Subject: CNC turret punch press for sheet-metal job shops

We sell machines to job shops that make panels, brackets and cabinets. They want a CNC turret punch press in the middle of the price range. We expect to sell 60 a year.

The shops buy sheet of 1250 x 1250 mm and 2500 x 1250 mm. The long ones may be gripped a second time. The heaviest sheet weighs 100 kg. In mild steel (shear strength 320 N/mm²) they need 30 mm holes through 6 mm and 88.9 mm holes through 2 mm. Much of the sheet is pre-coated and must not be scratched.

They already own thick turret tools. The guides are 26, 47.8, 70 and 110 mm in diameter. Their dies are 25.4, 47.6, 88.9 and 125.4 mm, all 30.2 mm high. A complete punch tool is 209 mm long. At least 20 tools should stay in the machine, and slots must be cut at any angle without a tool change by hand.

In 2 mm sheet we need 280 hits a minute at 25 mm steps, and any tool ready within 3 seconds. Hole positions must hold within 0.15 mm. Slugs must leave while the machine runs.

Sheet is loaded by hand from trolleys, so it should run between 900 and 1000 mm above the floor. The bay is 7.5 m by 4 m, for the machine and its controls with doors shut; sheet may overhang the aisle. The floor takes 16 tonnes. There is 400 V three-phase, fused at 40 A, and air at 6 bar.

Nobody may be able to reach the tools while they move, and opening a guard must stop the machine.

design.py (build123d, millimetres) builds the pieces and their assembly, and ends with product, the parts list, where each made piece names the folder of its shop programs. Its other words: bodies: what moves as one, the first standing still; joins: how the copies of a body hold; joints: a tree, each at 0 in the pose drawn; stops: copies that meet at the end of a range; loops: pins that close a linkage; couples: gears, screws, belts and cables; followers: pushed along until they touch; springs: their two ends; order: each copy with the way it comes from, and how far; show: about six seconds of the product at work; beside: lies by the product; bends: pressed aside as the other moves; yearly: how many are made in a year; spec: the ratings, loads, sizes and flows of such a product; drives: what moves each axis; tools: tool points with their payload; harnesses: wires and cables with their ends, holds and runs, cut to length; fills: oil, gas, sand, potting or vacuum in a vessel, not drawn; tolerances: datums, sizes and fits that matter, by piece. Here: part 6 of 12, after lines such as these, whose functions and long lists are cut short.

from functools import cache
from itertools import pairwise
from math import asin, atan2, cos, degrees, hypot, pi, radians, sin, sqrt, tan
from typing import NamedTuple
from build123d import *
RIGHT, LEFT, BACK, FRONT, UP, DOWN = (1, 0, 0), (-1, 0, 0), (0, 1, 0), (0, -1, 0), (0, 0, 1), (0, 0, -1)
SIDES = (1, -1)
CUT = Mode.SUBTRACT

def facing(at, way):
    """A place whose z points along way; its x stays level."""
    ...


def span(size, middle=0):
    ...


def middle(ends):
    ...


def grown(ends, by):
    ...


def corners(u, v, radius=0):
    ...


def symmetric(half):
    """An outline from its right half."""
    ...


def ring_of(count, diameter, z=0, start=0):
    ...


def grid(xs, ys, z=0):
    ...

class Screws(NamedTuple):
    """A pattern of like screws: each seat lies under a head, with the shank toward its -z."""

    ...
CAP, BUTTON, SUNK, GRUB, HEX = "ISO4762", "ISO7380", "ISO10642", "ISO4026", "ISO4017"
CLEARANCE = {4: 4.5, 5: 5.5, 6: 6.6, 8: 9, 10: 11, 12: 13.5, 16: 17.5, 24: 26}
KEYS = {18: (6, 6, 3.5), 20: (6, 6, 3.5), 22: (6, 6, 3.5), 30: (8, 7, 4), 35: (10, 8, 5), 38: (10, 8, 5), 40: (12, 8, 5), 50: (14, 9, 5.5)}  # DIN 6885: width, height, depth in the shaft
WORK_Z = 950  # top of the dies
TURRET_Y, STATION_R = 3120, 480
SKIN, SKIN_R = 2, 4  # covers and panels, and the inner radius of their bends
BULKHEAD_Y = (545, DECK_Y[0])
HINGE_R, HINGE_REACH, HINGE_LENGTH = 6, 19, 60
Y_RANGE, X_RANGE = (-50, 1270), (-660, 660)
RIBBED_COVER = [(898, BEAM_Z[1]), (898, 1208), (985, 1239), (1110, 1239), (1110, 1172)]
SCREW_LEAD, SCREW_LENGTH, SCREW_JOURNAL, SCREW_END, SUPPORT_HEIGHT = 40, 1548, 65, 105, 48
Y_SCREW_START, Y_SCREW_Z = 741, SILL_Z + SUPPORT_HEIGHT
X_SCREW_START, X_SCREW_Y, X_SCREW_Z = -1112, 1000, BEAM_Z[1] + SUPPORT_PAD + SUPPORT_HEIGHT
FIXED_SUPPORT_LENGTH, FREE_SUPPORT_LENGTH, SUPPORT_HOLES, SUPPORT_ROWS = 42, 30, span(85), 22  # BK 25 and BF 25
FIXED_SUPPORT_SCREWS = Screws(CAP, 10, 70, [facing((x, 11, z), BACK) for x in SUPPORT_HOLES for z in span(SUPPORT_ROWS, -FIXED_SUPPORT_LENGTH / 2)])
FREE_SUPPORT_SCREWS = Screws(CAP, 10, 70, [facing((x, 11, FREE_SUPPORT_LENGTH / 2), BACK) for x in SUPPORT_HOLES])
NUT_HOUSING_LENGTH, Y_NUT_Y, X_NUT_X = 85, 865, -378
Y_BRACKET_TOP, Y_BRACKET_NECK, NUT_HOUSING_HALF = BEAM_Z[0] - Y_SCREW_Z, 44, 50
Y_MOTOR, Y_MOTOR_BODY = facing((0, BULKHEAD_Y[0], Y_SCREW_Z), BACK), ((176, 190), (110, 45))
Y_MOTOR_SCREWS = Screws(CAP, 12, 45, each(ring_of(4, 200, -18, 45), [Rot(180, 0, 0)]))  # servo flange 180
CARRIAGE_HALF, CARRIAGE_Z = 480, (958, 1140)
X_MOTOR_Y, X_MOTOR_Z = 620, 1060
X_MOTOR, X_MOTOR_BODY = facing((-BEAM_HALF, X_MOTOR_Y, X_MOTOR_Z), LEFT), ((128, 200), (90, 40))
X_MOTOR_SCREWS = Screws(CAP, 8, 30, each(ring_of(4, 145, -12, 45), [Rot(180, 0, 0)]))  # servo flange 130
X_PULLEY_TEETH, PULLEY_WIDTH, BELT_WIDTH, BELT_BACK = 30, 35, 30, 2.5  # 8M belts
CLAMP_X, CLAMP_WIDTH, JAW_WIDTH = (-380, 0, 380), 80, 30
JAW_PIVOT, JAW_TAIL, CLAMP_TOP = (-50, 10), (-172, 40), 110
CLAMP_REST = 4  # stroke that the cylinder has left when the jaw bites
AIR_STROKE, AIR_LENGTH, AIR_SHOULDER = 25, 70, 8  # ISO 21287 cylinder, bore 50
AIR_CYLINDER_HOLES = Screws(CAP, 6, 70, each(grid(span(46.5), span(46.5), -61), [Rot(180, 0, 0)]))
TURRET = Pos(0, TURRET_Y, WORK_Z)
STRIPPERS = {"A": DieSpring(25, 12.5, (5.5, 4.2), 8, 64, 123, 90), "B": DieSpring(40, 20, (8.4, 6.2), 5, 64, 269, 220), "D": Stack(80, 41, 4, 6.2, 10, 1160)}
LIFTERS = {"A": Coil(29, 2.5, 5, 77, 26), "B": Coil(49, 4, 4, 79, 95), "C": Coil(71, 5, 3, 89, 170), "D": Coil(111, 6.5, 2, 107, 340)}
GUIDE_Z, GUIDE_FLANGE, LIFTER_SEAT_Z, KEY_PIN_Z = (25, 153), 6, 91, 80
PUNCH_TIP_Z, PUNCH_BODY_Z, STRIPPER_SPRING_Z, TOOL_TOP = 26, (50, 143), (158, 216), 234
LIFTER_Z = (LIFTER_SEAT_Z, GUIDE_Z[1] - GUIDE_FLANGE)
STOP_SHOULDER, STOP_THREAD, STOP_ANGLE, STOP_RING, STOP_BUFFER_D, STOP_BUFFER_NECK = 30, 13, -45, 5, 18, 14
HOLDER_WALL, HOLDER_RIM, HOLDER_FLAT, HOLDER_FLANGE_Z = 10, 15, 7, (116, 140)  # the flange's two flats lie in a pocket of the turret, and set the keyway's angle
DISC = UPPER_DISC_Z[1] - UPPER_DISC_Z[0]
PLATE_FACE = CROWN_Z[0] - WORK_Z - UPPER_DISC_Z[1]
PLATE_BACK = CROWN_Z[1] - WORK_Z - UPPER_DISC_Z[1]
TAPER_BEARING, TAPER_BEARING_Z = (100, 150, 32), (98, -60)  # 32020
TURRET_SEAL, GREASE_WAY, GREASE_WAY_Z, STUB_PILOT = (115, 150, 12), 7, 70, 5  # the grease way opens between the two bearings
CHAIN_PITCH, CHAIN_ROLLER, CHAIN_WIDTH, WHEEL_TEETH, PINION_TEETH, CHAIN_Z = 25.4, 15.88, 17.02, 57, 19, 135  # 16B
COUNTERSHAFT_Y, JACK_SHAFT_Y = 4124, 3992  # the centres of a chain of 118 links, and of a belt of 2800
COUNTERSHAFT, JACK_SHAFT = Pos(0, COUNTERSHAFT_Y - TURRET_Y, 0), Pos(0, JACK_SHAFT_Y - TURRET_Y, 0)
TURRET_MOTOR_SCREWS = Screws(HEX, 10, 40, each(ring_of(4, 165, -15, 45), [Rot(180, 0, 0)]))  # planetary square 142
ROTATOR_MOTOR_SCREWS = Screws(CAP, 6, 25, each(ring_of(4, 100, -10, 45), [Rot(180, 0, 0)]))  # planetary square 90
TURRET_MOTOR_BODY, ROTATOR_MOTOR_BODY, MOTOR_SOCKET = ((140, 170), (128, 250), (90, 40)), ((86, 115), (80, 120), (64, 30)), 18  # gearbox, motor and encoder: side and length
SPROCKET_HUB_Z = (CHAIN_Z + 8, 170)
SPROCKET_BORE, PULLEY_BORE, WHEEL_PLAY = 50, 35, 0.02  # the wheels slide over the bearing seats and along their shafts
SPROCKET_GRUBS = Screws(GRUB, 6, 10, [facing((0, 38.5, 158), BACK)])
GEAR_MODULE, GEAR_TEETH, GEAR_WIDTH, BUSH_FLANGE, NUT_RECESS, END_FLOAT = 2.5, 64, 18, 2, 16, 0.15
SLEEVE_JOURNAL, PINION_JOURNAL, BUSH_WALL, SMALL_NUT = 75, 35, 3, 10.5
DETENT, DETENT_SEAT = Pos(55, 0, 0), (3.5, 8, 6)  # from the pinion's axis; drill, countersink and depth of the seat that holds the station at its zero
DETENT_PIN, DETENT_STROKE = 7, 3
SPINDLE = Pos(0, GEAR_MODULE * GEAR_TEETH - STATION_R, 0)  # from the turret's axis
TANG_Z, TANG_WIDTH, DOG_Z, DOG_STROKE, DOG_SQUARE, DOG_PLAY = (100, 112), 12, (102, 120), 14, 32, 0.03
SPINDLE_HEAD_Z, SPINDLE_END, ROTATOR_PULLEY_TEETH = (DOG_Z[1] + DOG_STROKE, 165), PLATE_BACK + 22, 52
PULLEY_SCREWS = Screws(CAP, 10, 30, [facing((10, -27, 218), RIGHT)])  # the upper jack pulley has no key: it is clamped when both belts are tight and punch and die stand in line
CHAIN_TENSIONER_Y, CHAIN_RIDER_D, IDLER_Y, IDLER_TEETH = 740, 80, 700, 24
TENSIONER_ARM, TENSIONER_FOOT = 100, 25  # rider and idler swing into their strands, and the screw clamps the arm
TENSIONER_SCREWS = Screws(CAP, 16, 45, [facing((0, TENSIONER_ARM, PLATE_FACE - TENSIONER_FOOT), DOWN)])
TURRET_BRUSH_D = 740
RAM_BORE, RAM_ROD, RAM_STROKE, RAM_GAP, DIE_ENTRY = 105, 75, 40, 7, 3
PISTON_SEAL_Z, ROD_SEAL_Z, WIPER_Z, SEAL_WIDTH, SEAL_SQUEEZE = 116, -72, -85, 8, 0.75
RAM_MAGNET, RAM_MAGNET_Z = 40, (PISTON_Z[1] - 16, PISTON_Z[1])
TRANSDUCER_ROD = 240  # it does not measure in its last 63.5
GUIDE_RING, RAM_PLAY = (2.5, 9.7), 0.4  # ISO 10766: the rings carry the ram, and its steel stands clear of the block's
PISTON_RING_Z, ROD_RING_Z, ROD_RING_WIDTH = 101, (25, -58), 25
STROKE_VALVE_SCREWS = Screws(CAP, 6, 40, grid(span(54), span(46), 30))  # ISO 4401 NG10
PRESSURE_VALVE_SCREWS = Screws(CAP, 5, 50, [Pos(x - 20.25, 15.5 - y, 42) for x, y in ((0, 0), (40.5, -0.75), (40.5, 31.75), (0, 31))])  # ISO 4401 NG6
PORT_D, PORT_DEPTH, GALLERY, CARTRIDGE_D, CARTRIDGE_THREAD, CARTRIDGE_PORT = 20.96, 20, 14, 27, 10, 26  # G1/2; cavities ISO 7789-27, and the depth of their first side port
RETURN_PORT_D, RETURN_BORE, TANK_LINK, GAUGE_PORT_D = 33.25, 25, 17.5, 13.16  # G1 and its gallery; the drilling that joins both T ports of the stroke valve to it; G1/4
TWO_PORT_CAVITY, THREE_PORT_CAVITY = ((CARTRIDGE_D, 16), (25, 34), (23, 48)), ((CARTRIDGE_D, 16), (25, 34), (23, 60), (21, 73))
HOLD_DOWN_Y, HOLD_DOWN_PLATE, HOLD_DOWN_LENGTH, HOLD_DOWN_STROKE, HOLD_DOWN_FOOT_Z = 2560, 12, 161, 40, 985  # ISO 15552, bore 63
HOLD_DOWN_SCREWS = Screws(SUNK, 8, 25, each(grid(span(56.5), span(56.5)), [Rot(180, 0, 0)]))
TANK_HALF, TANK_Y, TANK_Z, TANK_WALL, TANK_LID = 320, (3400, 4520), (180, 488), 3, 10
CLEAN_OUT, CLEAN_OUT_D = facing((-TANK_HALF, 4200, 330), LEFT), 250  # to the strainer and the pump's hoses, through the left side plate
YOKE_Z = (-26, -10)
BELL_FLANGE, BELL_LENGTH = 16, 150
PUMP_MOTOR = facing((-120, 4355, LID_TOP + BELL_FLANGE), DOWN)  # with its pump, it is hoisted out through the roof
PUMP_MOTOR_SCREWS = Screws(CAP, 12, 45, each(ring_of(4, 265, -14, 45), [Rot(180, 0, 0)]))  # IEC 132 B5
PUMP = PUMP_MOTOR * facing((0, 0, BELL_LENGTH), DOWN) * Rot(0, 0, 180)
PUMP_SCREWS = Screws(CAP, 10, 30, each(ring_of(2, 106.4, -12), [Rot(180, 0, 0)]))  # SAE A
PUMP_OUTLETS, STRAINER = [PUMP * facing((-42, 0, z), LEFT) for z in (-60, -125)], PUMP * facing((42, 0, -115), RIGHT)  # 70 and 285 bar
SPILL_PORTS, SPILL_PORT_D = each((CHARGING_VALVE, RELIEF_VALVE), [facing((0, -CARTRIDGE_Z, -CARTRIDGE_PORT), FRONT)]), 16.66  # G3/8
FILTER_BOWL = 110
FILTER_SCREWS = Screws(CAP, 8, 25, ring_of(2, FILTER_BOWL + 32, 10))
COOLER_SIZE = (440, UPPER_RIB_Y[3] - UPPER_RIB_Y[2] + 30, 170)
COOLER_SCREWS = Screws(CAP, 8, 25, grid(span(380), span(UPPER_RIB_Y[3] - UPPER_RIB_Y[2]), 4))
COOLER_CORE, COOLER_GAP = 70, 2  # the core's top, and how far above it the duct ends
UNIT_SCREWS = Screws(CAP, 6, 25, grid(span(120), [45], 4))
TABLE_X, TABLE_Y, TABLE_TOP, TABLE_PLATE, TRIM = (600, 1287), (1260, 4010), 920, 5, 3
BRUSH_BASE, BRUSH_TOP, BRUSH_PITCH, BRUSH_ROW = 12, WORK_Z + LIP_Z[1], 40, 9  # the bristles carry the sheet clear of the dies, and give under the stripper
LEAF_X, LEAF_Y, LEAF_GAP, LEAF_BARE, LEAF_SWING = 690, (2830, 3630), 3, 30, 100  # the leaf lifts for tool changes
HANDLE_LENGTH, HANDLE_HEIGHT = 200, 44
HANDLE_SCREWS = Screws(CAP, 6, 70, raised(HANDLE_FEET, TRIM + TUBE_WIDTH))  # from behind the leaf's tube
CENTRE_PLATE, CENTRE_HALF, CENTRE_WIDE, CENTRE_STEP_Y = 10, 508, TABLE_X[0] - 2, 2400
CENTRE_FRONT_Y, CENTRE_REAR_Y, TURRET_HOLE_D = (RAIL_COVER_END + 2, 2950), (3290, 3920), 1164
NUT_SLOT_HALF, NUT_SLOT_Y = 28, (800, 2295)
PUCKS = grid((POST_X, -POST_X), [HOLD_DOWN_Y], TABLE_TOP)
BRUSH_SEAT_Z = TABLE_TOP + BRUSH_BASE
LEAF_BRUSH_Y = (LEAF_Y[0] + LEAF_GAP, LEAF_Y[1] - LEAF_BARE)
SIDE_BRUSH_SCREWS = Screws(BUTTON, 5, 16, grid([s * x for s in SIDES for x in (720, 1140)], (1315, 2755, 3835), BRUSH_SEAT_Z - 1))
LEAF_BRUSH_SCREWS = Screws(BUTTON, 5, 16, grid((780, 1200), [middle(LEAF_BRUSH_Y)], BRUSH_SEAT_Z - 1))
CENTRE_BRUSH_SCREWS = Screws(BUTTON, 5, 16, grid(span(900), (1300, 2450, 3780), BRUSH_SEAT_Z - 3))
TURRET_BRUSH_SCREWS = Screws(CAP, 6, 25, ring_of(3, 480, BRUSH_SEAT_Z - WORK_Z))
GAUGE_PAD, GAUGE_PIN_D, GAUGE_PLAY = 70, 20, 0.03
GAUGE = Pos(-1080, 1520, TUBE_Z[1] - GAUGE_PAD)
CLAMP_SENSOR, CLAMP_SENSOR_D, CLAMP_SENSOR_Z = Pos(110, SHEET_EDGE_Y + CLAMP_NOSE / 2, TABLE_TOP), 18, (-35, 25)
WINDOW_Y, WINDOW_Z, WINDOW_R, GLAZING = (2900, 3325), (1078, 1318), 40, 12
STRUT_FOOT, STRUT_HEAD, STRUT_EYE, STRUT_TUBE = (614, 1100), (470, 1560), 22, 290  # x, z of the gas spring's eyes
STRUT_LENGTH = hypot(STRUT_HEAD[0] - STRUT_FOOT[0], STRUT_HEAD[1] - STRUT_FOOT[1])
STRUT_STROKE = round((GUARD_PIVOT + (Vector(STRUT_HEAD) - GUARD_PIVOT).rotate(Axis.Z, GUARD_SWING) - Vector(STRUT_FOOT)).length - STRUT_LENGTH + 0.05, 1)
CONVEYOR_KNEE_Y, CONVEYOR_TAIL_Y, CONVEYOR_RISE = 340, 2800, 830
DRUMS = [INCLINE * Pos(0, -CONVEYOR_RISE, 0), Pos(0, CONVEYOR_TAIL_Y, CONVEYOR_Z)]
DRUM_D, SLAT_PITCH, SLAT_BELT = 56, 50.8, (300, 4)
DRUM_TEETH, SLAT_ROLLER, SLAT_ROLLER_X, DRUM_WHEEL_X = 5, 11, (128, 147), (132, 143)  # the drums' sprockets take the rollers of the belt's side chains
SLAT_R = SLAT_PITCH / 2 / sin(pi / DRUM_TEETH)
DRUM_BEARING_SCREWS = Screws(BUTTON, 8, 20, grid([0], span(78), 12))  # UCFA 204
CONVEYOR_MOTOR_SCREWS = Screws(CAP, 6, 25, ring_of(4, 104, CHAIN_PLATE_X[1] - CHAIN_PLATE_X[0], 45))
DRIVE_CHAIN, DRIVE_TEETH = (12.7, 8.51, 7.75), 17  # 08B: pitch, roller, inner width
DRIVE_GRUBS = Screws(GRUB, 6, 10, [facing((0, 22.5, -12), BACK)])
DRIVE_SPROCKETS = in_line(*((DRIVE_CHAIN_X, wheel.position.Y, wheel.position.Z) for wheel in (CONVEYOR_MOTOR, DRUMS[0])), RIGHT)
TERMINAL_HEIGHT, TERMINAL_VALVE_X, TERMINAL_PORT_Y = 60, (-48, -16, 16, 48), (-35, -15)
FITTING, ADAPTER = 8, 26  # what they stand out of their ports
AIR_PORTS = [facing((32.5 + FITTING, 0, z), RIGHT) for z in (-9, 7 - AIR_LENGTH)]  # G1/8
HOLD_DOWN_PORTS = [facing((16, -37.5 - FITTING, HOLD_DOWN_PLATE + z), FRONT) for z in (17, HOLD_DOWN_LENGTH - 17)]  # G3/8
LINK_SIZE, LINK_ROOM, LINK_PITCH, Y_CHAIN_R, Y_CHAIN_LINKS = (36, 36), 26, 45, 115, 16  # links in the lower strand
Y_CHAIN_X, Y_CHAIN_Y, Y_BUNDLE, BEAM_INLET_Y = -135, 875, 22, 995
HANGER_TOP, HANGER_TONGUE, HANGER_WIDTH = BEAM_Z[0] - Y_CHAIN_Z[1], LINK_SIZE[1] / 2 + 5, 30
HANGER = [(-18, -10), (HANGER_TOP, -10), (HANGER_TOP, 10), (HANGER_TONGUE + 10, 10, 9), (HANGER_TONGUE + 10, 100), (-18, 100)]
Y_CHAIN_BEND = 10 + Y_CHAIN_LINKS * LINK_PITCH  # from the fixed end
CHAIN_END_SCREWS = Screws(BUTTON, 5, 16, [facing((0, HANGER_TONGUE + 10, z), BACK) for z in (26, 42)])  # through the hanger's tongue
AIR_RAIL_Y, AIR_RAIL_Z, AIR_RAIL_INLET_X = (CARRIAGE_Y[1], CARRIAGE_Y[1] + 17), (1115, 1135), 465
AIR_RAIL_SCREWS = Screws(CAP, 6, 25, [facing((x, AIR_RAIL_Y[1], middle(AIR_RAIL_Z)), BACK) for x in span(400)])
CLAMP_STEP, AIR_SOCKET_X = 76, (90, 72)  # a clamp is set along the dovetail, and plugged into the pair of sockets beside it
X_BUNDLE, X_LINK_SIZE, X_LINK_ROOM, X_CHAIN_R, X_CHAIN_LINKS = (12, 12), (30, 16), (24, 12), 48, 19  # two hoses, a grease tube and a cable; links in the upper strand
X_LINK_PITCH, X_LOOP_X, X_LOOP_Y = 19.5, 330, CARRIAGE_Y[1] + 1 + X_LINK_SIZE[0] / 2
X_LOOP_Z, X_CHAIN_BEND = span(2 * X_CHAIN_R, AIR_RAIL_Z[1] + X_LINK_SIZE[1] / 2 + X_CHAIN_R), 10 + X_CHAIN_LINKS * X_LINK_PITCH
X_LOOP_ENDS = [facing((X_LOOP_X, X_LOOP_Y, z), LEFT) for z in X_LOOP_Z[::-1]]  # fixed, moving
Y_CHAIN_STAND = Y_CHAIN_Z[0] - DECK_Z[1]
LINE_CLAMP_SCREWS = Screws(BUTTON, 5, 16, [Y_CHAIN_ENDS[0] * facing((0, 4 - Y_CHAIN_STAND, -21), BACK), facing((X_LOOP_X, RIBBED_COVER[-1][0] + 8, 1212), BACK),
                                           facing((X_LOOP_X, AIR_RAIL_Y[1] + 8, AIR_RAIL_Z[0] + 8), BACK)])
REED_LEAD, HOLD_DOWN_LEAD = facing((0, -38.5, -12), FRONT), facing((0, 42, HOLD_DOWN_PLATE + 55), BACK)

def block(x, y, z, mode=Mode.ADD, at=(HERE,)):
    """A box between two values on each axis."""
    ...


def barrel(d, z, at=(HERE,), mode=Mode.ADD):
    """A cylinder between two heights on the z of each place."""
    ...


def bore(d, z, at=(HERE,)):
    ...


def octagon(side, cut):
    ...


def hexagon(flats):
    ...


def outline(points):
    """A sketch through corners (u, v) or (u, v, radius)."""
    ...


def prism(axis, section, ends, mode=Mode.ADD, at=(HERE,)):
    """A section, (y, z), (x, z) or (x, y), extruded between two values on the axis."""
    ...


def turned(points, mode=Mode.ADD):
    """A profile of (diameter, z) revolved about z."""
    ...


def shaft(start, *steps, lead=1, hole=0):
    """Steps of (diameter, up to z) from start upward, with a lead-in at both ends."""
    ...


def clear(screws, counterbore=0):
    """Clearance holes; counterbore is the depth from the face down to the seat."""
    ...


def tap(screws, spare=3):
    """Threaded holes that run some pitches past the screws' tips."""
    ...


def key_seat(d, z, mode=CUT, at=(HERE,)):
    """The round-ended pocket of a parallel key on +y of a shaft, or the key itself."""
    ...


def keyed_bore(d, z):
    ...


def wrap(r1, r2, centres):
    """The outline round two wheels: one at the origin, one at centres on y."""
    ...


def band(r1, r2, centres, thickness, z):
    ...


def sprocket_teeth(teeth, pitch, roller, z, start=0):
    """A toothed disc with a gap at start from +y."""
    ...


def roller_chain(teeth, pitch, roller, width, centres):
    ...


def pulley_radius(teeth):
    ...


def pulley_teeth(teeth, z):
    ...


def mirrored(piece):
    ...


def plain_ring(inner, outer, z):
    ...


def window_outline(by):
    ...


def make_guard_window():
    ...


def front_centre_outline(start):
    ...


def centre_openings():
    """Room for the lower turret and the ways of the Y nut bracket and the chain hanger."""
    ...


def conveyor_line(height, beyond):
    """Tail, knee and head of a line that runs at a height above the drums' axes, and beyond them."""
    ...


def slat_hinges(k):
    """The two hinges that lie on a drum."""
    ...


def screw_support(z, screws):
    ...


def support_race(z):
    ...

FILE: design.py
def make_fixed_support():
    return screw_support((-FIXED_SUPPORT_LENGTH, 0), FIXED_SUPPORT_SCREWS)


def make_fixed_support_race():
    return support_race((-FIXED_SUPPORT_LENGTH, 0))


def make_free_support():
    return screw_support((0, FREE_SUPPORT_LENGTH), FREE_SUPPORT_SCREWS)


def make_free_support_race():
    return support_race((0, FREE_SUPPORT_LENGTH))


def make_taper_bearing_cone():
    return plain_ring(TAPER_BEARING[0], 131, (0, TAPER_BEARING[2]))


def make_taper_bearing_cup():
    return plain_ring(131.1, TAPER_BEARING[1], (0, TAPER_BEARING[2]))


def make_turret_seal():
    inner, outer, width = TURRET_SEAL
    with BuildPart() as part:
        turned([(inner - 0.2, 2), (inner + 6, 2), (inner + 6, width - 3), (outer - 6, width - 3), (outer - 6, 0), (outer + 0.1, 0), (outer + 0.1, width), (inner - 0.2, width)])
    return part.part


def make_bearing_cap():
    with BuildPart() as part:
        shaft(0, (TAPER_BEARING[1] + 0.4, 15))
        bore(TAPER_BEARING[1] - 6, (3, 15))
    return part.part


def make_grease_nipple():
    with BuildPart() as part:
        turned([(0, -7), (9, -7), (10, -6.5), (10, 0), (5, 4), (5, 7), (6.5, 8), (6.5, 9), (4, 11), (0, 11)])
        prism("z", hexagon(11), (0, 4))
    return part.part


def make_bearing_6206_inner():
    return plain_ring(30, 40.2, (0, 16))


def make_bearing_6206_outer():
    return plain_ring(40.8, 62, (0, 16))


def make_bearing_6208_inner():
    return plain_ring(40, 52.8, (0, 18))


def make_bearing_6208_outer():
    return plain_ring(53.4, 80, (0, 18))


def make_pinion_bush():
    """Its origin lies on the disc's upper face."""
    with BuildPart() as part:
        shaft(NUT_RECESS - DISC, (PINION_JOURNAL + 2 * BUSH_WALL, 0), (PINION_JOURNAL + 20, BUSH_FLANGE), lead=0.5, hole=PINION_JOURNAL + 0.04)
    return part.part


def make_sleeve_bush():
    """It ends inside the thrust ring, clear of the gear, and only guides."""
    with BuildPart() as part:
        shaft(NUT_RECESS - DISC, (SLEEVE_JOURNAL + 2 * BUSH_WALL, -4), lead=0.5, hole=SLEEVE_JOURNAL + 0.04)
    return part.part


def make_detent_plunger():
    with BuildPart() as part:
        shaft(-22, (12.03, 0), lead=0.5)
        bore(DETENT_PIN + 0.04, (-8 - DETENT_STROKE, 0))
    return part.part


def make_detent_pin():
    tip, mouth, _ = DETENT_SEAT
    shoulder, top = (BUSH_FLANGE + (mouth - d) / 2 for d in (DETENT_PIN, tip + 0.5))
    with BuildPart() as part:
        turned([(0, -8), (DETENT_PIN, -8), (DETENT_PIN, shoulder), (tip + 0.5, top), (0, top)])
    return part.part


def make_drum_bearing():
    with BuildPart() as part:
        prism("z", [(0, -64, 12), *symmetric([(32, -6, 30), (30, 51, 10)])], (0, 12))
        barrel(58, (0, 25.5))
        bore(29.1, (0, 25.5))
        bore(36.1, (6, 22))
        pivot, swing = (seat.position.Y for seat in DRUM_BEARING_SCREWS.seats)
        bore(10, (0, 12), [Pos(0, pivot)])
        with BuildSketch(mode=Mode.PRIVATE) as slot:
            SlotArc(Edge.make_circle(swing - pivot, Plane((0, pivot, 0)), 75, 105), 10)
        prism("z", slot.sketch, (0, 12), CUT)
    return part.part


def make_drum_bearing_race():
    with BuildPart() as part:
        shaft(2, (29, 6.05), (36, 21.95), (29, 33), hole=20)
    return part.part


# ---------------------------------------------------------------- Bought: motors and transmissions


def motor_case(side, spigot, shaft_d, screws, *lengths):
    """A square flange on z = 0 and, behind it, eight-sided lengths of (side, length)."""
    z = screws.seats[0].position.Z
    with BuildPart() as part:
        prism("z", octagon(side, side / 16), (z, 0))
        barrel(spigot[0] - 0.03, (0, spigot[1]))  # h7
        for across, length in lengths:
            prism("z", octagon(across, 0.33 * across), (z - length, z))
            z -= length
        barrel(24, (z, z - MOTOR_SOCKET))  # M23 socket for power, brake and encoder
        bore(shaft_d + 0.1, (-30, spigot[1]))
        bore(shaft_d + 10.1, (-30, -15))
        clear(screws)
    return part.part


def motor_shaft(d, length, key):
    with BuildPart() as part:
        shaft(-29.95, (d + 10, -15.05), (d, length))
        key_seat(d, (length - 3 - key, length - 3), Mode.ADD)
    return part.part


def make_y_motor():
    return motor_case(180, (114.3, 3.2), 35, Y_MOTOR_SCREWS, *Y_MOTOR_BODY)


def make_y_motor_shaft():
    return motor_shaft(35, 79, 40)


def make_x_motor():
    return motor_case(130, (110, 6), 22, X_MOTOR_SCREWS, *X_MOTOR_BODY)


def make_x_motor_shaft():
    return motor_shaft(22, 58, 32)


def make_turret_motor():
    return motor_case(142, (130, 12), 40, TURRET_MOTOR_SCREWS, *TURRET_MOTOR_BODY)


def make_turret_motor_shaft():
    return motor_shaft(40, 97, 63)


def make_rotator_motor():
    return motor_case(90, (80, 8), 22, ROTATOR_MOTOR_SCREWS, *ROTATOR_MOTOR_BODY)


def make_rotator_motor_shaft():
    return motor_shaft(22, 48, 28)


def make_pump_motor():
    with BuildPart() as part:
        shaft(-440, (258, -80), (200, -14), (300, 0), (230, 4), lead=2)
        block(span(20), span(10), (-340, -80), CUT, ring_of(36, 250))  # cooling ribs
        block((-195, -110), span(120), (-230, -110))  # terminal box
        bore(38.1, (-30, 4))
        bore(48.1, (-30, -15))
        clear(PUMP_MOTOR_SCREWS)
    return part.part


def make_pump_motor_shaft():
    return motor_shaft(38, 80, 45)


def make_bell_housing():
    with BuildPart() as part:
        turned([(230.1, 0), (300, 0), (300, BELL_FLANGE), (220, BELL_FLANGE), (150, BELL_LENGTH), (82.6, BELL_LENGTH), (82.6, BELL_LENGTH - 18), (140, BELL_LENGTH - 18), (200, 5), (230.1, 5)])
        clear(PUMP_MOTOR_SCREWS)
        tap(PUMP_SCREWS.on([PUMP]).within(PUMP_MOTOR))
    return part.part


def make_pump():
    with BuildPart() as part:
        prism("z", [(-84, 0, 14), (0, -60, 46), (84, 0, 14), (0, 60, 46)], (-12, 0))
        barrel(82.55, (0, 6.4))
        prism("z", corners(span(84), span(110), 25), (-160, -12))
        bore(18.1, (-30, 7))
        bore(28.1, (-30, -15))
        clear(PUMP_SCREWS)
        bore(33.25, (-20, 0), [PUMP.inverse() * STRAINER])
    return part.part


def make_pump_shaft():
    return motor_shaft(18, 45, 25)


def coupling(outer, first, second, z):
    """Two keyed hubs, each (shaft, length), between the heights z."""
    with BuildPart() as part:
        shaft(z[0], (outer, z[1]))
        keyed_bore(first[0], (z[0], z[0] + first[1]))
        keyed_bore(second[0], (z[1] - second[1], z[1]))
    return part.part


def make_y_coupling():
    return coupling(80, (35, 46), (20, 40), (33, Y_SCREW_START - SCREW_JOURNAL - BULKHEAD_Y[0]))


def make_pump_coupling():
    return coupling(78, (38, 55), (18, 35), (25, BELL_LENGTH - 10))


def make_conveyor_motor():
    with BuildPart() as part:
        prism("z", octagon(90, 5), (-65, 0))
        barrel(88, (-200, -65))
        bore(20.1, (-30, 0))
        bore(30.1, (-30, -15))
        tap(CONVEYOR_MOTOR_SCREWS)
    return part.part


def make_conveyor_motor_shaft():
    return motor_shaft(20, 34, 22)


def make_drive_sprocket():
    pitch, roller, width = DRIVE_CHAIN
    with BuildPart() as part:
        sprocket_teeth(DRIVE_TEETH, pitch, roller, span(7.2))
        barrel(44, (-20, 0))
        keyed_bore(20, span(50))
        tap(DRIVE_GRUBS)
        bore(6, (0, 5), DRIVE_GRUBS.seats)
    return part.part


def make_drive_chain():
    with BuildPart() as part:
        roller_chain((DRIVE_TEETH, DRIVE_TEETH), *DRIVE_CHAIN, (DRIVE_SPROCKETS[0].position - DRIVE_SPROCKETS[1].position).length)
    return part.part


def make_slat_belt():
    (width, thickness), runs = SLAT_BELT, (CONVEYOR_RISE, CONVEYOR_TAIL_Y - CONVEYOR_KNEE_Y)
    strands = [[[drum * Pos(0, s * (k + 0.25) * SLAT_PITCH, level * SLAT_R) for k in range(int(run / SLAT_PITCH))] for level in SIDES] for drum, s, run in zip(DRUMS, SIDES, runs)]
    head, tail = ([tuple(hinge.position)[1:] for hinge in (upper[0], *slat_hinges(k), lower[0])] for k, (upper, lower) in enumerate(strands))
    line = outline([conveyor_line(SLAT_R, 0)[1], *head, conveyor_line(-SLAT_R, 0)[1], *tail[::-1]])
    slats, links = (offset(line, size / 2) - offset(line, -size / 2) for size in (thickness, SLAT_ROLLER - 1))
    hinges = [facing(hinge.position, RIGHT) for k, (upper, lower) in enumerate(strands) for hinge in (*upper, *slat_hinges(k), *lower)]
    with BuildPart() as part:
        prism("x", slats, span(2 * SLAT_ROLLER_X[0]))
        barrel(8, span(2 * SLAT_ROLLER_X[0]), hinges)
        for s in SIDES:
            barrel(SLAT_ROLLER, [s * x for x in SLAT_ROLLER_X], hinges)
            prism("x", links, (s * SLAT_ROLLER_X[1], s * width / 2))
    return part.part


def make_countershaft_sprocket():
    with BuildPart() as part:
        sprocket_teeth(PINION_TEETH, CHAIN_PITCH, CHAIN_ROLLER, span(16, CHAIN_Z))
        barrel(85, SPROCKET_HUB_Z)
        keyed_bore(50, (0, PLATE_FACE))
        tap(SPROCKET_GRUBS)
        bore(SPROCKET_GRUBS.d, (0, 5), SPROCKET_GRUBS.seats)
    return part.part


def make_turret_chain():
    with BuildPart() as part:
        roller_chain((WHEEL_TEETH, PINION_TEETH), CHAIN_PITCH, CHAIN_ROLLER, CHAIN_WIDTH, COUNTERSHAFT_Y - TURRET_Y)
    return part.part


def make_rotator_pulley():
    """Its slit hub is clamped on the shaft."""
    low, seat, slit = SPINDLE_HEAD_Z[1], PULLEY_SCREWS.seats[0].position, 2
    collar = span(24, seat.Z)
    with BuildPart() as part:
        pulley_teeth(ROTATOR_PULLEY_TEETH, (low, low + PULLEY_WIDTH))
        for z in (low, low + PULLEY_WIDTH - 1.5):
            turned(corners((110, 138), (z, z + 1.5)))  # flanges carry the belt on the upright shaft
        shaft(low + 2, (80, collar[1]))
        keyed_bore(PULLEY_BORE, (low, PLATE_FACE))
        block(span(slit), (-50, 0), collar, CUT)
        block(span(100), (-50, 0), (collar[0] - slit, collar[0]), CUT)
        tap(PULLEY_SCREWS, spare=10)
        clear(PULLEY_SCREWS._replace(length=seat.X), counterbore=30)
    return part.part


def make_rotator_belt():
    r = pulley_radius(ROTATOR_PULLEY_TEETH)
    with BuildPart() as part:
        band(r, r, JACK_SHAFT.position.Y - SPINDLE.position.Y, BELT_BACK, span(BELT_WIDTH, SPINDLE_HEAD_Z[1] + PULLEY_WIDTH / 2))
    return part.part


def tensioner_arm():
    prism("z", wrap(25, 35, TENSIONER_ARM), (PLATE_FACE - TENSIONER_FOOT, PLATE_FACE))
    clear(TENSIONER_SCREWS)


def make_chain_tensioner():
    with BuildPart() as part:
        shaft(CHAIN_Z - 15, (CHAIN_RIDER_D, CHAIN_Z + 15), (44, PLATE_FACE))
        tensioner_arm()
    return part.part


def make_idler_axle():
    low = SPINDLE_HEAD_Z[1]
    with BuildPart() as part:
        shaft(low - 3, (44, low - 0.05), (40, low + PULLEY_WIDTH + 0.05), (44, PLATE_FACE))
        tensioner_arm()
    return part.part


def make_idler_roller():
    z = (SPINDLE_HEAD_Z[1], SPINDLE_HEAD_Z[1] + PULLEY_WIDTH)
    with BuildPart() as part:
        pulley_teeth(IDLER_TEETH, z)
        bore(40.1, z)
    return part.part


def x_pulley_screws(d):
    _, height, depth = KEYS[d]
    return Screws(GRUB, 6, 10, [facing((0, d / 2 - depth + height + 10, 2 + PULLEY_WIDTH / 2), BACK)])


def x_pulley(d):
    with BuildPart() as part:
        pulley_teeth(X_PULLEY_TEETH, (2, 2 + PULLEY_WIDTH))
        for z in (0, 2 + PULLEY_WIDTH):
            barrel(83, (z, z + 2))
        keyed_bore(d, (0, PULLEY_WIDTH + 4))
        bore(6, (-10, 22), x_pulley_screws(d).seats)
    return part.part


def make_x_motor_pulley():
    return x_pulley(22)


def make_x_screw_pulley():
    return x_pulley(20)


def make_x_belt():
    r = pulley_radius(X_PULLEY_TEETH)
    with BuildPart() as part:
        band(r, r, hypot(X_SCREW_Y - X_MOTOR_Y, X_SCREW_Z - X_MOTOR_Z), BELT_BACK, span(BELT_WIDTH, 2 + PULLEY_WIDTH / 2))
    return part.part


# ---------------------------------------------------------------- Bought: air and oil


def cylinder_room(piston, rod, z, front):
    bore(piston + 0.1, z)
    bore(rod + 0.1, (z[1], front))


def push_in_fittings(mouths):
    barrel(12, (-FITTING, 0), mouths)
    bore(3, (-2 * FITTING, 0), mouths)


def make_air_cylinder():
    """The rod leaves along +z from the face at z = 0."""
    with BuildPart() as part:
        prism("z", octagon(65, 4), (-AIR_LENGTH, 0))
        cylinder_room(50, 16, (-32 - AIR_STROKE, -20), 0)
        clear(AIR_CYLINDER_HOLES, counterbore=10)
        push_in_fittings(AIR_PORTS)
        block(span(14), (-AIR_LENGTH + 18, 6), (-6, 0), at=[REED_LEAD])  # reed switches
    return part.part


def make_air_cylinder_rod():
    """Drawn right in."""
    with BuildPart() as part:
        shaft(-32 - AIR_STROKE, (50, -20 - AIR_STROKE), (16, AIR_SHOULDER), (12, AIR_SHOULDER + 22))
    return part.part


def make_rod_fork():
    """Its origin is the rod's shoulder."""
    pin = CLAMP_TOP - JAW_TAIL[1] - AIR_SHOULDER - CLAMP_REST
    with BuildPart() as part:
        barrel(20, (0, pin - 30))
        prism("x", [(-12, pin - 30), (12, pin - 30), (12, pin + 12, 10), (-12, pin + 12, 10)], span(24))
        block(span(12), span(24), (pin - 24, pin + 12), CUT)
        bore(12, (0, 26))
        barrel(12, span(28), [facing((0, 0, pin), RIGHT)])
    return part.part

def make_hold_down_cylinder():
    rear, front = HOLD_DOWN_PLATE, HOLD_DOWN_PLATE + HOLD_DOWN_LENGTH
    with BuildPart() as part:
        prism("z", octagon(72, 12), (rear, front))
        for z in ((rear, rear + 34), (front - 34, front)):
            prism("z", octagon(75, 3), z)
        barrel(45, (rear - 4, front + 20))
        cylinder_room(63, 20, (rear + 45, rear + 70 + HOLD_DOWN_STROKE), front + 20)
        tap(HOLD_DOWN_SCREWS)
        push_in_fittings(HOLD_DOWN_PORTS)
        block(span(8), span(30), (-6, 0), at=[HOLD_DOWN_LEAD])  # reed switch
    return part.part


def make_hold_down_rod():
    shoulder = HOLD_DOWN_PLATE + HOLD_DOWN_LENGTH + 37
    with BuildPart() as part:
        shaft(HOLD_DOWN_PLATE + 45, (63, HOLD_DOWN_PLATE + 70), (20, shoulder), (16, shoulder + 32))
    return part.part


def make_dog_cylinder():
    """It screws onto the spindle and turns with it; the air comes in by a swivel at its end."""
    with BuildPart() as part:
        shaft(PLATE_BACK + SMALL_NUT, (48, SPINDLE_END + 45), (20, SPINDLE_END + 70))
        bore(30, (0, SPINDLE_END))
        bore(10.1, (0, SPINDLE_END + 12))
        bore(32.1, (SPINDLE_END + 10, SPINDLE_END + 22 + DOG_STROKE))  # the wedge seats before the stroke ends
    return part.part


def make_dog_cylinder_rod():
    with BuildPart() as part:
        shaft(DOG_Z[1] + 12, (8, DOG_Z[1] + 26), (10, SPINDLE_END + 12), (32, SPINDLE_END + 22))
        prism("z", hexagon(4), span(8, DOG_Z[1] + 12), CUT)
    return part.part


def make_gas_spring():
    with BuildPart() as part:
        barrel(20, span(STRUT_EYE), [facing((0, 0, STRUT_LENGTH), RIGHT)])
        barrel(19, (STRUT_LENGTH - STRUT_TUBE, STRUT_LENGTH - 8))
        bore(16.1, (STRUT_LENGTH - 60 - STRUT_STROKE, STRUT_LENGTH - 40))
        bore(8.1, (0, STRUT_LENGTH - 40))
        bore(10.1, span(STRUT_EYE), [facing((0, 0, STRUT_LENGTH), RIGHT)])
    return part.part


def make_gas_spring_rod():
    with BuildPart() as part:
        barrel(20, span(STRUT_EYE), [facing((0, 0, 0), RIGHT)])
        shaft(7, (8, STRUT_LENGTH - 60), (16, STRUT_LENGTH - 50))
        bore(10.1, span(STRUT_EYE), [facing((0, 0, 0), RIGHT)])
    return part.part


def make_piston_seal():
    return plain_ring(RAM_BORE - 10, RAM_BORE + 2 * SEAL_SQUEEZE, (0, SEAL_WIDTH))


def make_rod_seal():
    return plain_ring(RAM_ROD - 2 * SEAL_SQUEEZE, RAM_ROD + 10, (0, SEAL_WIDTH))


def make_piston_ring():
    return plain_ring(RAM_BORE - 2 * GUIDE_RING[0], RAM_BORE - 0.06, (0, GUIDE_RING[1]))


def make_rod_ring():
    return plain_ring(RAM_ROD, RAM_ROD + 2 * GUIDE_RING[0], (0, ROD_RING_WIDTH))


def make_position_magnet():
    with BuildPart() as part:
        shaft(RAM_MAGNET_Z[0], (RAM_MAGNET + 0.08, RAM_MAGNET_Z[1]), hole=13.5)
    return part.part


def make_ram_transducer():
    with BuildPart() as part:
        shaft(-TRANSDUCER_ROD, (10, -25), (18, 0), (36, 85))
        prism("z", hexagon(46), (0, 14))
    return part.part


def valve(length, width, height, coil, screws):
    with BuildPart() as part:
        block(span(length), span(width), (0, height))
        barrel(coil[0], span(length + 2 * coil[1]), [facing((0, 0, coil[0] / 2 + 3), RIGHT)])
        clear(screws, counterbore=height)
    return part.part


def make_stroke_valve():
    return valve(102, 70, 90, (60, 60), STROKE_VALVE_SCREWS)


def make_pressure_valve():
    return valve(68, 46, 50, (42, 68), PRESSURE_VALVE_SCREWS)


def cartridge(steps, *head):
    """A screw-in valve: thread, sleeve with a sealing land at the start of each step of its cavity after the second, hexagon, and steps of (diameter, up to z) outside."""
    with BuildPart() as part:
        shaft(1 - steps[-1][1], (18, -CARTRIDGE_THREAD), (CARTRIDGE_D, 0), *head)
        for d, depth in steps[2:]:
            start = steps[steps.index((d, depth)) - 1][1]
            barrel(d, (-start - 2, -start - 10))
        prism("z", hexagon(32), (0, 10))
    return part.part


def make_check_valve():
    return cartridge(TWO_PORT_CAVITY, (24, 12))


def make_dump_valve():
    return cartridge(TWO_PORT_CAVITY, (16, 14), (36, 62), (20, 72))


def make_relief_valve():
    return cartridge(TWO_PORT_CAVITY, (24, 36), (10, 50))


def make_charging_valve():
    return cartridge(THREE_PORT_CAVITY, (24, 42), (10, 56))


def make_o_ring(size):
    inner, cord = size
    with BuildPart() as part:
        Torus((inner + cord) / 2, cord / 2)
    return part.part


def make_pressure_switch():
    with BuildPart() as part:
        shaft(-14, (PORT_D, 0), (26, 26))
        prism("z", hexagon(27), (0, 10))
        barrel(12, (0, 22), [facing((0, 0, 18), LEFT)])
    return part.part


def make_level_switch():
    with BuildPart() as part:
        shaft(-190, (8, -150), (17, -120), (8, -14), (PORT_D, 0), (26, 36), (12, 46))
        prism("z", hexagon(27), (0, 10))
    return part.part


def make_suction_strainer():
    with BuildPart() as part:
        shaft(-16, (33.25, 0), (40, 12), (64, 112))  # G1
        prism("z", hexagon(41), (0, 12))
    return part.part


def make_accumulator():
    with BuildPart() as part:
        turned([(0, -16), (26.44, -16), (26.44, 0), (46, 0), (46, 28), (146, 28, 45), (146, 210, 55), (28, 210), (28, 235), (0, 235)])
    return part.part


def make_return_damper():
    with BuildPart() as part:
        turned([(0, -16), (26.44, -16), (26.44, 0), (32, 0), (32, 30), (104, 30, 30), (104, 135, 35), (28, 135), (28, 160), (0, 160)])
        prism("z", hexagon(34), (0, 28))
    return part.part


def make_return_filter():
    with BuildPart() as part:
        shaft(-260, (FILTER_BOWL, 0), (FILTER_BOWL + 54, 10), (FILTER_BOWL + 4, 75))
        clear(FILTER_SCREWS)
    return part.part


def make_breather():
    with BuildPart() as part:
        shaft(-14, (26.44, 0), (36, 14), (76, 60))
    return part.part


def make_oil_cooler():
    width, length, height = COOLER_SIZE
    with BuildPart() as part:
        block(span(width), span(length), (0, 4))
        block(span(width), span(length - 80), (4, COOLER_CORE))
        barrel(380, (COOLER_CORE, height - 30))
        bore(360, (80, height))
        barrel(130, (80, height))
        block((60, 182), span(30), (110, 114), at=ring_of(7, 0))
        clear(COOLER_SCREWS)
    return part.part


def make_air_unit():
    """Dump valve, filter with regulator and gauge, and oiler on their wall bracket; y points up."""
    with BuildPart() as part:
        block(span(150), (-30, 56), (0, 4))
        block(span(190), span(62), (4, 70))
        barrel(50, (31, 170), [facing((x, 0, 38), FRONT) for x in (0, 62)])
        barrel(40, (31, 85), [facing((0, 0, 38), BACK)])
        block((24, 48), (31, 65), span(30, 38))  # pressure switch
        barrel(50, (70, 95))
        clear(UNIT_SCREWS)
    return part.part


def stud_coupling(port, nut, flats):
    with BuildPart() as part:
        shaft(-14, (port, 0), (nut, ADAPTER))
        prism("z", hexagon(flats), (0, 10))
    return part.part


def make_hose_adapter():
    return stud_coupling(PORT_D, 24, 27)


def make_return_adapter():
    return stud_coupling(RETURN_PORT_D, 36, 41)


def screw_plug(port, collar, socket):
    with BuildPart() as part:
        shaft(-14, (port, 0), (collar, 4))
        prism("z", hexagon(socket), (-4, 4), CUT)
    return part.part


def make_port_plug():
    return screw_plug(PORT_D, 26, 10)


def make_return_plug():
    return screw_plug(RETURN_PORT_D, 39, 17)


def make_oil_gauge():
    with BuildPart() as part:
        shaft(-10, (GAUGE_PORT_D, 14), (50, 42), lead=0.5)
        prism("z", hexagon(17), (0, 10))
        bore(44, (40, 42))
    return part.part


def make_return_pipe():
    return plain_ring(12.5, SPILL_PORT_D, (-10, 240))


def make_clean_out_cover():
    """Its centre bolt draws the yoke against the inside of the tank's wall."""
    with BuildPart() as part:
        shaft(-TANK_WALL, (CLEAN_OUT_D - 1, 0), (CLEAN_OUT_D + 30, 8))
        barrel(16, (YOKE_Z[0] - 6, 0))
        prism("z", hexagon(24), (8, 18))
        prism("z", corners(span(24), (35, 120), 10), (8, 22))  # sight glass
        barrel(26, (8, 55), [Pos(0, -108)])  # drain cock
    return part.part


def make_cover_yoke():
    with BuildPart() as part:
        block(span(CLEAN_OUT_D + 30), span(36), (YOKE_Z[0], -TANK_WALL))
        block(span(CLEAN_OUT_D), span(36), (YOKE_Z[1], -TANK_WALL), CUT)
        bore(16, YOKE_Z)
    return part.part


def make_valve_terminal():
    with BuildPart() as part:
        block(span(150), (-50, 56), (0, 4))
        block(span(140), (-50, 30), (4, 30))
        block(span(31), (-50, 30), (30, TERMINAL_HEIGHT), at=grid(TERMINAL_VALVE_X, [0]))
        clear(UNIT_SCREWS)
    return part.part


def make_air_rail():
    with BuildPart() as part:
        block(span(2 * CARRIAGE_HALF), AIR_RAIL_Y, AIR_RAIL_Z)
        block((-CARRIAGE_HALF, X_LOOP_X - 10), (AIR_RAIL_Y[1], X_LOOP_Y + X_LINK_SIZE[0] / 2), (AIR_RAIL_Z[1] - 3, AIR_RAIL_Z[1]))  # the energy chain lies on this ledge
        block((AIR_RAIL_INLET_X, CARRIAGE_HALF), AIR_RAIL_Y, (AIR_RAIL_Z[1], AIR_RAIL_Z[1] + 30))  # its check valves keep the jaws shut when the air fails
        bore(3, (-6, 0), [facing((x + socket, AIR_RAIL_Y[1], middle(AIR_RAIL_Z)), BACK) for x in range(CLAMP_X[0], CLAMP_X[-1] + 1, CLAMP_STEP) for socket in AIR_SOCKET_X])
        clear(AIR_RAIL_SCREWS)
        tap(LINE_CLAMP_SCREWS, spare=1)
    return part.part


def line_clamp(bundle, stand):
    """bundle: its width and height."""
    width, top = bundle[0] + 8, bundle[1] / 2 + 4
    with BuildPart() as part:
        block(span(width), (-top, top), span(20))
        block(span(min(width, 20)), (-stand, 0), span(20))
        block(span(min(width, 20)), (-stand, 4 - stand), (-30, 0))
        prism("z", corners(*map(span, bundle), min(bundle) / 2 - 0.5), span(20), CUT)
        bore(CLEARANCE[5], (0, 4), [facing((0, -stand, -21), BACK)])
    return part.part


def y_chain_links(links):
    width, height = LINK_SIZE
    block(span(width), span(height - 4), span(LINK_PITCH), at=links)
    block(span(width), span(height), span(16), at=links)
    block(span(LINK_ROOM), span(LINK_ROOM), span(LINK_PITCH), CUT, links)
    for s in SIDES:
        block(span(LINK_ROOM), span(height), (s * 8, s * LINK_PITCH / 2), CUT, links)


def make_y_energy_chain():
    links = [Pos(0, 0, Y_CHAIN_BEND - (k + 0.5) * LINK_PITCH) for k in range(Y_CHAIN_LINKS)]
    links += [Pos(0, Y_CHAIN_R, Y_CHAIN_BEND) * Rot(-22.5 * (k + 0.5), 0, 0) * Pos(0, 3 - Y_CHAIN_R, 0) for k in range(8)]
    with BuildPart() as part:
        y_chain_links(links)
        block(span(2 * LINK_SIZE[0]), (Y_CHAIN_R, 3 * Y_CHAIN_R), (0, Y_CHAIN_BEND), CUT)
        add(line_clamp((Y_BUNDLE, Y_BUNDLE), Y_CHAIN_STAND))
    return part.part


def make_y_chain_end():
    """The upper strand, and the end bracket with two threaded inserts that is screwed under the hanger's tongue."""
    bend = Y_CHAIN_BEND - Y_RANGE[1] / 2
    bracket = (HANGER[2][1], bend - LINK_PITCH)
    with BuildPart() as part:
        y_chain_links([Pos(0, 0, bend - LINK_PITCH / 2)])
        block(span(LINK_SIZE[0]), (-LINK_SIZE[1] / 2, HANGER_TONGUE), bracket)
        block(span(LINK_ROOM), span(LINK_ROOM), bracket, CUT)
        tap(CHAIN_END_SCREWS)
    return part.part


def x_chain_strand(way):
    width, bend = span(X_LINK_SIZE[0]), Pos(way * X_CHAIN_R, X_CHAIN_BEND) * Rot(0, 0, 180)
    for (across, high), mode in ((X_LINK_SIZE, Mode.ADD), (X_LINK_ROOM, CUT)):
        prism("x", bend * (wrap(*[X_CHAIN_R + high / 2] * 2, 2 * X_CHAIN_BEND) - wrap(*[X_CHAIN_R - high / 2] * 2, 2 * X_CHAIN_BEND)), span(across), mode)
    block(width, span(5 * X_CHAIN_R), (-2 * X_CHAIN_BEND, 10), CUT)
    block(width, (way * (X_CHAIN_R - 0.1), way * 3 * X_CHAIN_R), (0, 2 * X_CHAIN_BEND), CUT)
    block(span(X_LINK_ROOM[0]), span(X_CHAIN_R), span(X_LINK_PITCH / 2), CUT, [Pos(0, 0, X_CHAIN_BEND - k * X_LINK_PITCH) for k in range(X_CHAIN_LINKS)])
    block(*map(span, X_LINK_SIZE), span(20))
    block(*map(span, X_BUNDLE), span(20), CUT)


def make_x_energy_chain():
    """Its fixed end is screwed to the ribbed cover."""
    (width, height), wall = X_LINK_SIZE, X_LOOP_Y - RIBBED_COVER[-1][0]
    with BuildPart() as part:
        x_chain_strand(-1)
        block((width / 2, wall), (-height / 2 - 8, 0), span(20))
        block((wall - 8, wall), (-40, 0), span(20))
        clear(LINE_CLAMP_SCREWS.within(X_LOOP_ENDS[0]))
    return part.part


def make_x_chain_end():
    """The moving end is screwed to the air rail's back."""
    back, sole = X_LOOP_Y - AIR_RAIL_Y[1], -X_LINK_SIZE[1] / 2
    with BuildPart() as part:
        x_chain_strand(1)
        block((back - 8, back), (sole - 20, sole), span(20))
        clear(LINE_CLAMP_SCREWS.within(X_LOOP_ENDS[1]))
    return part.part


def make_lubricator():
    with BuildPart() as part:
        block(span(150), (-60, 56), (0, 4))
        block(span(100), (-60, 30), (4, 120))
        barrel(96, (30, 170), [facing((0, 0, 66), BACK)])
        clear(UNIT_SCREWS)
    return part.part


def coil(spring, z):
    """A compression spring with closed and ground ends."""
    radius, rise = (spring.bore + spring.wire) / 2, z[1] - z[0] - spring.wire - 0.2
    with BuildPart() as part:
        with BuildLine() as path:
            Helix(rise / spring.turns, rise, radius, center=(0, 0, middle(z) - rise / 2))
        with BuildSketch(Plane.XZ), Locations((radius, middle(z) - rise / 2)):
            Circle(spring.wire / 2 - 0.05)
        sweep(path=path.line, is_frenet=True)
        for end in ((z[0], z[0] + 0.4 * spring.wire), (z[1] - 0.4 * spring.wire, z[1])):
            add(plain_ring(spring.bore, spring.outer, end))
    return part.part


def make_disc_stack(kind):
    """The discs bear on each other at their inner and outer rims in turn."""
    stack, (low, high), land = STRIPPERS[kind], STRIPPER_SPRING_Z, 1
    pitch, t = (high - low) / stack.discs, stack.thickness
    with BuildPart() as part:
        for k in range(stack.discs):
            rim, eye, way = (low + k * pitch, low + (k + 1) * pitch, 1) if k % 2 == 0 else (low + (k + 1) * pitch, low + k * pitch, -1)
            turned([(stack.outer - land, rim), (stack.outer, rim), (stack.outer, rim + way * t), (stack.bore + land, eye), (stack.bore, eye), (stack.bore, eye - way * t)])
    return part.part


def make_die_spring(kind):
    """Its ends are closed and ground."""
    spring, z = STRIPPERS[kind], STRIPPER_SPRING_Z
    (width, height), mean = spring.wire, middle((spring.bore, spring.outer))
    rise = z[1] - z[0] - height - 0.2
    with BuildPart() as part:
        with BuildLine() as path:
            Helix(rise / spring.turns, rise, mean / 2, center=(0, 0, middle(z) - rise / 2))
        with BuildSketch(Plane.XZ), Locations((mean / 2, middle(z) - rise / 2)):
            Rectangle(width - 0.2, height)
        sweep(path=path.line, is_frenet=True)
        for end in ((z[0], z[0] + 0.3 * height), (z[1] - 0.3 * height, z[1])):
            add(plain_ring(mean - width, mean + width, end))
    return part.part


def make_stop_buffer():
    neck_z = GUIDE_Z[1] - HOLDER_FLANGE_Z[1]
    with BuildPart() as part:
        shaft(0, (STOP_BUFFER_D, neck_z), (STOP_BUFFER_NECK, neck_z + STOP_RING), (STOP_BUFFER_D, STOP_SHOULDER), hole=10)
    return part.part


def make_lifter_spring(kind):
    return coil(LIFTERS[kind], LIFTER_Z)


# ---------------------------------------------------------------- Bought: brushes, hardware and controls


def brush(section, screws, *openings):
    sketch = outline(section) if isinstance(section, list) else section
    box = sketch.bounding_box()
    count = round(box.size.Y / BRUSH_PITCH)
    rows = [box.center().Y + BRUSH_PITCH * (k - (count - 1) / 2) for k in range(count)]
    with BuildPart() as part:
        block((box.min.X, box.max.X), (box.min.Y, box.max.Y), (TABLE_TOP, BRUSH_SEAT_Z))
        block((box.min.X, box.max.X), span(BRUSH_ROW), (BRUSH_SEAT_Z, BRUSH_TOP), at=grid([0], rows))
        prism("z", sketch, (TABLE_TOP, BRUSH_TOP), Mode.INTERSECT)
        bore(screws.d + 2, (-screws.length, 0), screws.seats)  # the plastic grows with warmth
        bore(16, (0, BRUSH_TOP - TABLE_TOP), screws.seats)
        for d, places in openings:
            bore(d, (TABLE_TOP, BRUSH_TOP), [Pos(place.position.X, place.position.Y) for place in places])
    return part.part


def make_right_side_brush():
    front, rear = corners(TABLE_X, TABLE_Y)[:2], corners(TABLE_X, TABLE_Y)[2:]
    return brush([*front, *corners((TABLE_X[1], LEAF_X - 4), (LEAF_Y[0] - LEAF_GAP, LEAF_Y[1] + LEAF_BARE)), *rear], SIDE_BRUSH_SCREWS)


def make_left_side_brush():
    with BuildPart() as part:
        add(mirrored(make_right_side_brush()))
        bore(24, (0, 2 * GAUGE_PAD), [GAUGE])
    return part.part


def make_leaf_brush():
    return brush(corners((LEAF_X, TABLE_X[1]), LEAF_BRUSH_Y), LEAF_BRUSH_SCREWS)


def make_front_centre_brush():
    with BuildPart() as part:
        add(brush(front_centre_outline(TABLE_Y[0]), CENTRE_BRUSH_SCREWS, (64, PUCKS), (36, [CLAMP_SENSOR])))
        centre_openings()
    return part.part


def make_rear_centre_brush():
    return brush(corners(span(2 * CENTRE_WIDE), CENTRE_REAR_Y), CENTRE_BRUSH_SCREWS, (TURRET_HOLE_D, [TURRET]))


def make_slot_seal():
    top = TABLE_TOP - CENTRE_PLATE
    with BuildPart() as part:
        block(span(2 * NUT_SLOT_HALF + 60), grown(NUT_SLOT_Y, 15), (top - 4, top))
        prism("z", [(0, Y_NUT_Y - 40), *symmetric([(Y_BRACKET_NECK / 2, Y_NUT_Y - 5), (Y_BRACKET_NECK / 2, Y_NUT_Y + 150), (1, Y_NUT_Y + 185)])], (top - 4, top), CUT)
    return part.part


def make_turret_brush():
    with BuildSketch() as disc:
        Circle(TURRET_BRUSH_D / 2)
    return brush(disc.sketch, TURRET_BRUSH_SCREWS.on([Pos(0, 0, WORK_Z)]))


def hinge_leaf(way, knuckles):
    """Axis z; the leaf lies on y = -HINGE_R."""
    flat = (-HINGE_R, 3 - HINGE_R)
    block((way * (HINGE_R + 0.5), way * HINGE_REACH), flat, span(HINGE_LENGTH))
    for z in knuckles:
        barrel(2 * HINGE_R - 0.4, z)
        block((0, way * HINGE_REACH), flat, z)


def make_hinge_fixed_leaf():
    with BuildPart() as part:
        hinge_leaf(1, [(s * 10.1, s * HINGE_LENGTH / 2) for s in SIDES])
        barrel(6, span(HINGE_LENGTH))
    return part.part


def make_hinge_moving_leaf():
    with BuildPart() as part:
        hinge_leaf(-1, [span(20)])
        bore(6.1, span(20))
    return part.part


def make_handle():
    half = HANDLE_LENGTH / 2
    with BuildPart() as part:
        prism("y", symmetric([(half, 0), (half, HANDLE_HEIGHT, 5)]), span(24))
        prism("y", symmetric([(half - 22, 0), (half - 22, HANDLE_HEIGHT - 12, 4)]), span(24), CUT)
        tap(HANDLE_SCREWS)
    return part.part


def make_leaf_knob():
    with BuildPart() as part:
        turned([(0, -8), (8, -8), (8, 0), (16, 0), (16, 8), (32, 12, 6), (32, 38, 12), (0, 38)])
    return part.part


def make_glazing_rubber():
    with BuildPart() as part:
        prism("z", window_outline(GLAZING), span(14, -SKIN / 2))
        prism("z", window_outline(-GLAZING), span(20), CUT)
        chamfer(part.edges().group_by(Axis.Z)[-1], 2.5)
        add(make_guard_window(), mode=CUT)
        prism("z", outline(window_outline(GLAZING + 5)) - outline(window_outline(0)), (-SKIN, 0), CUT)
    return part.part
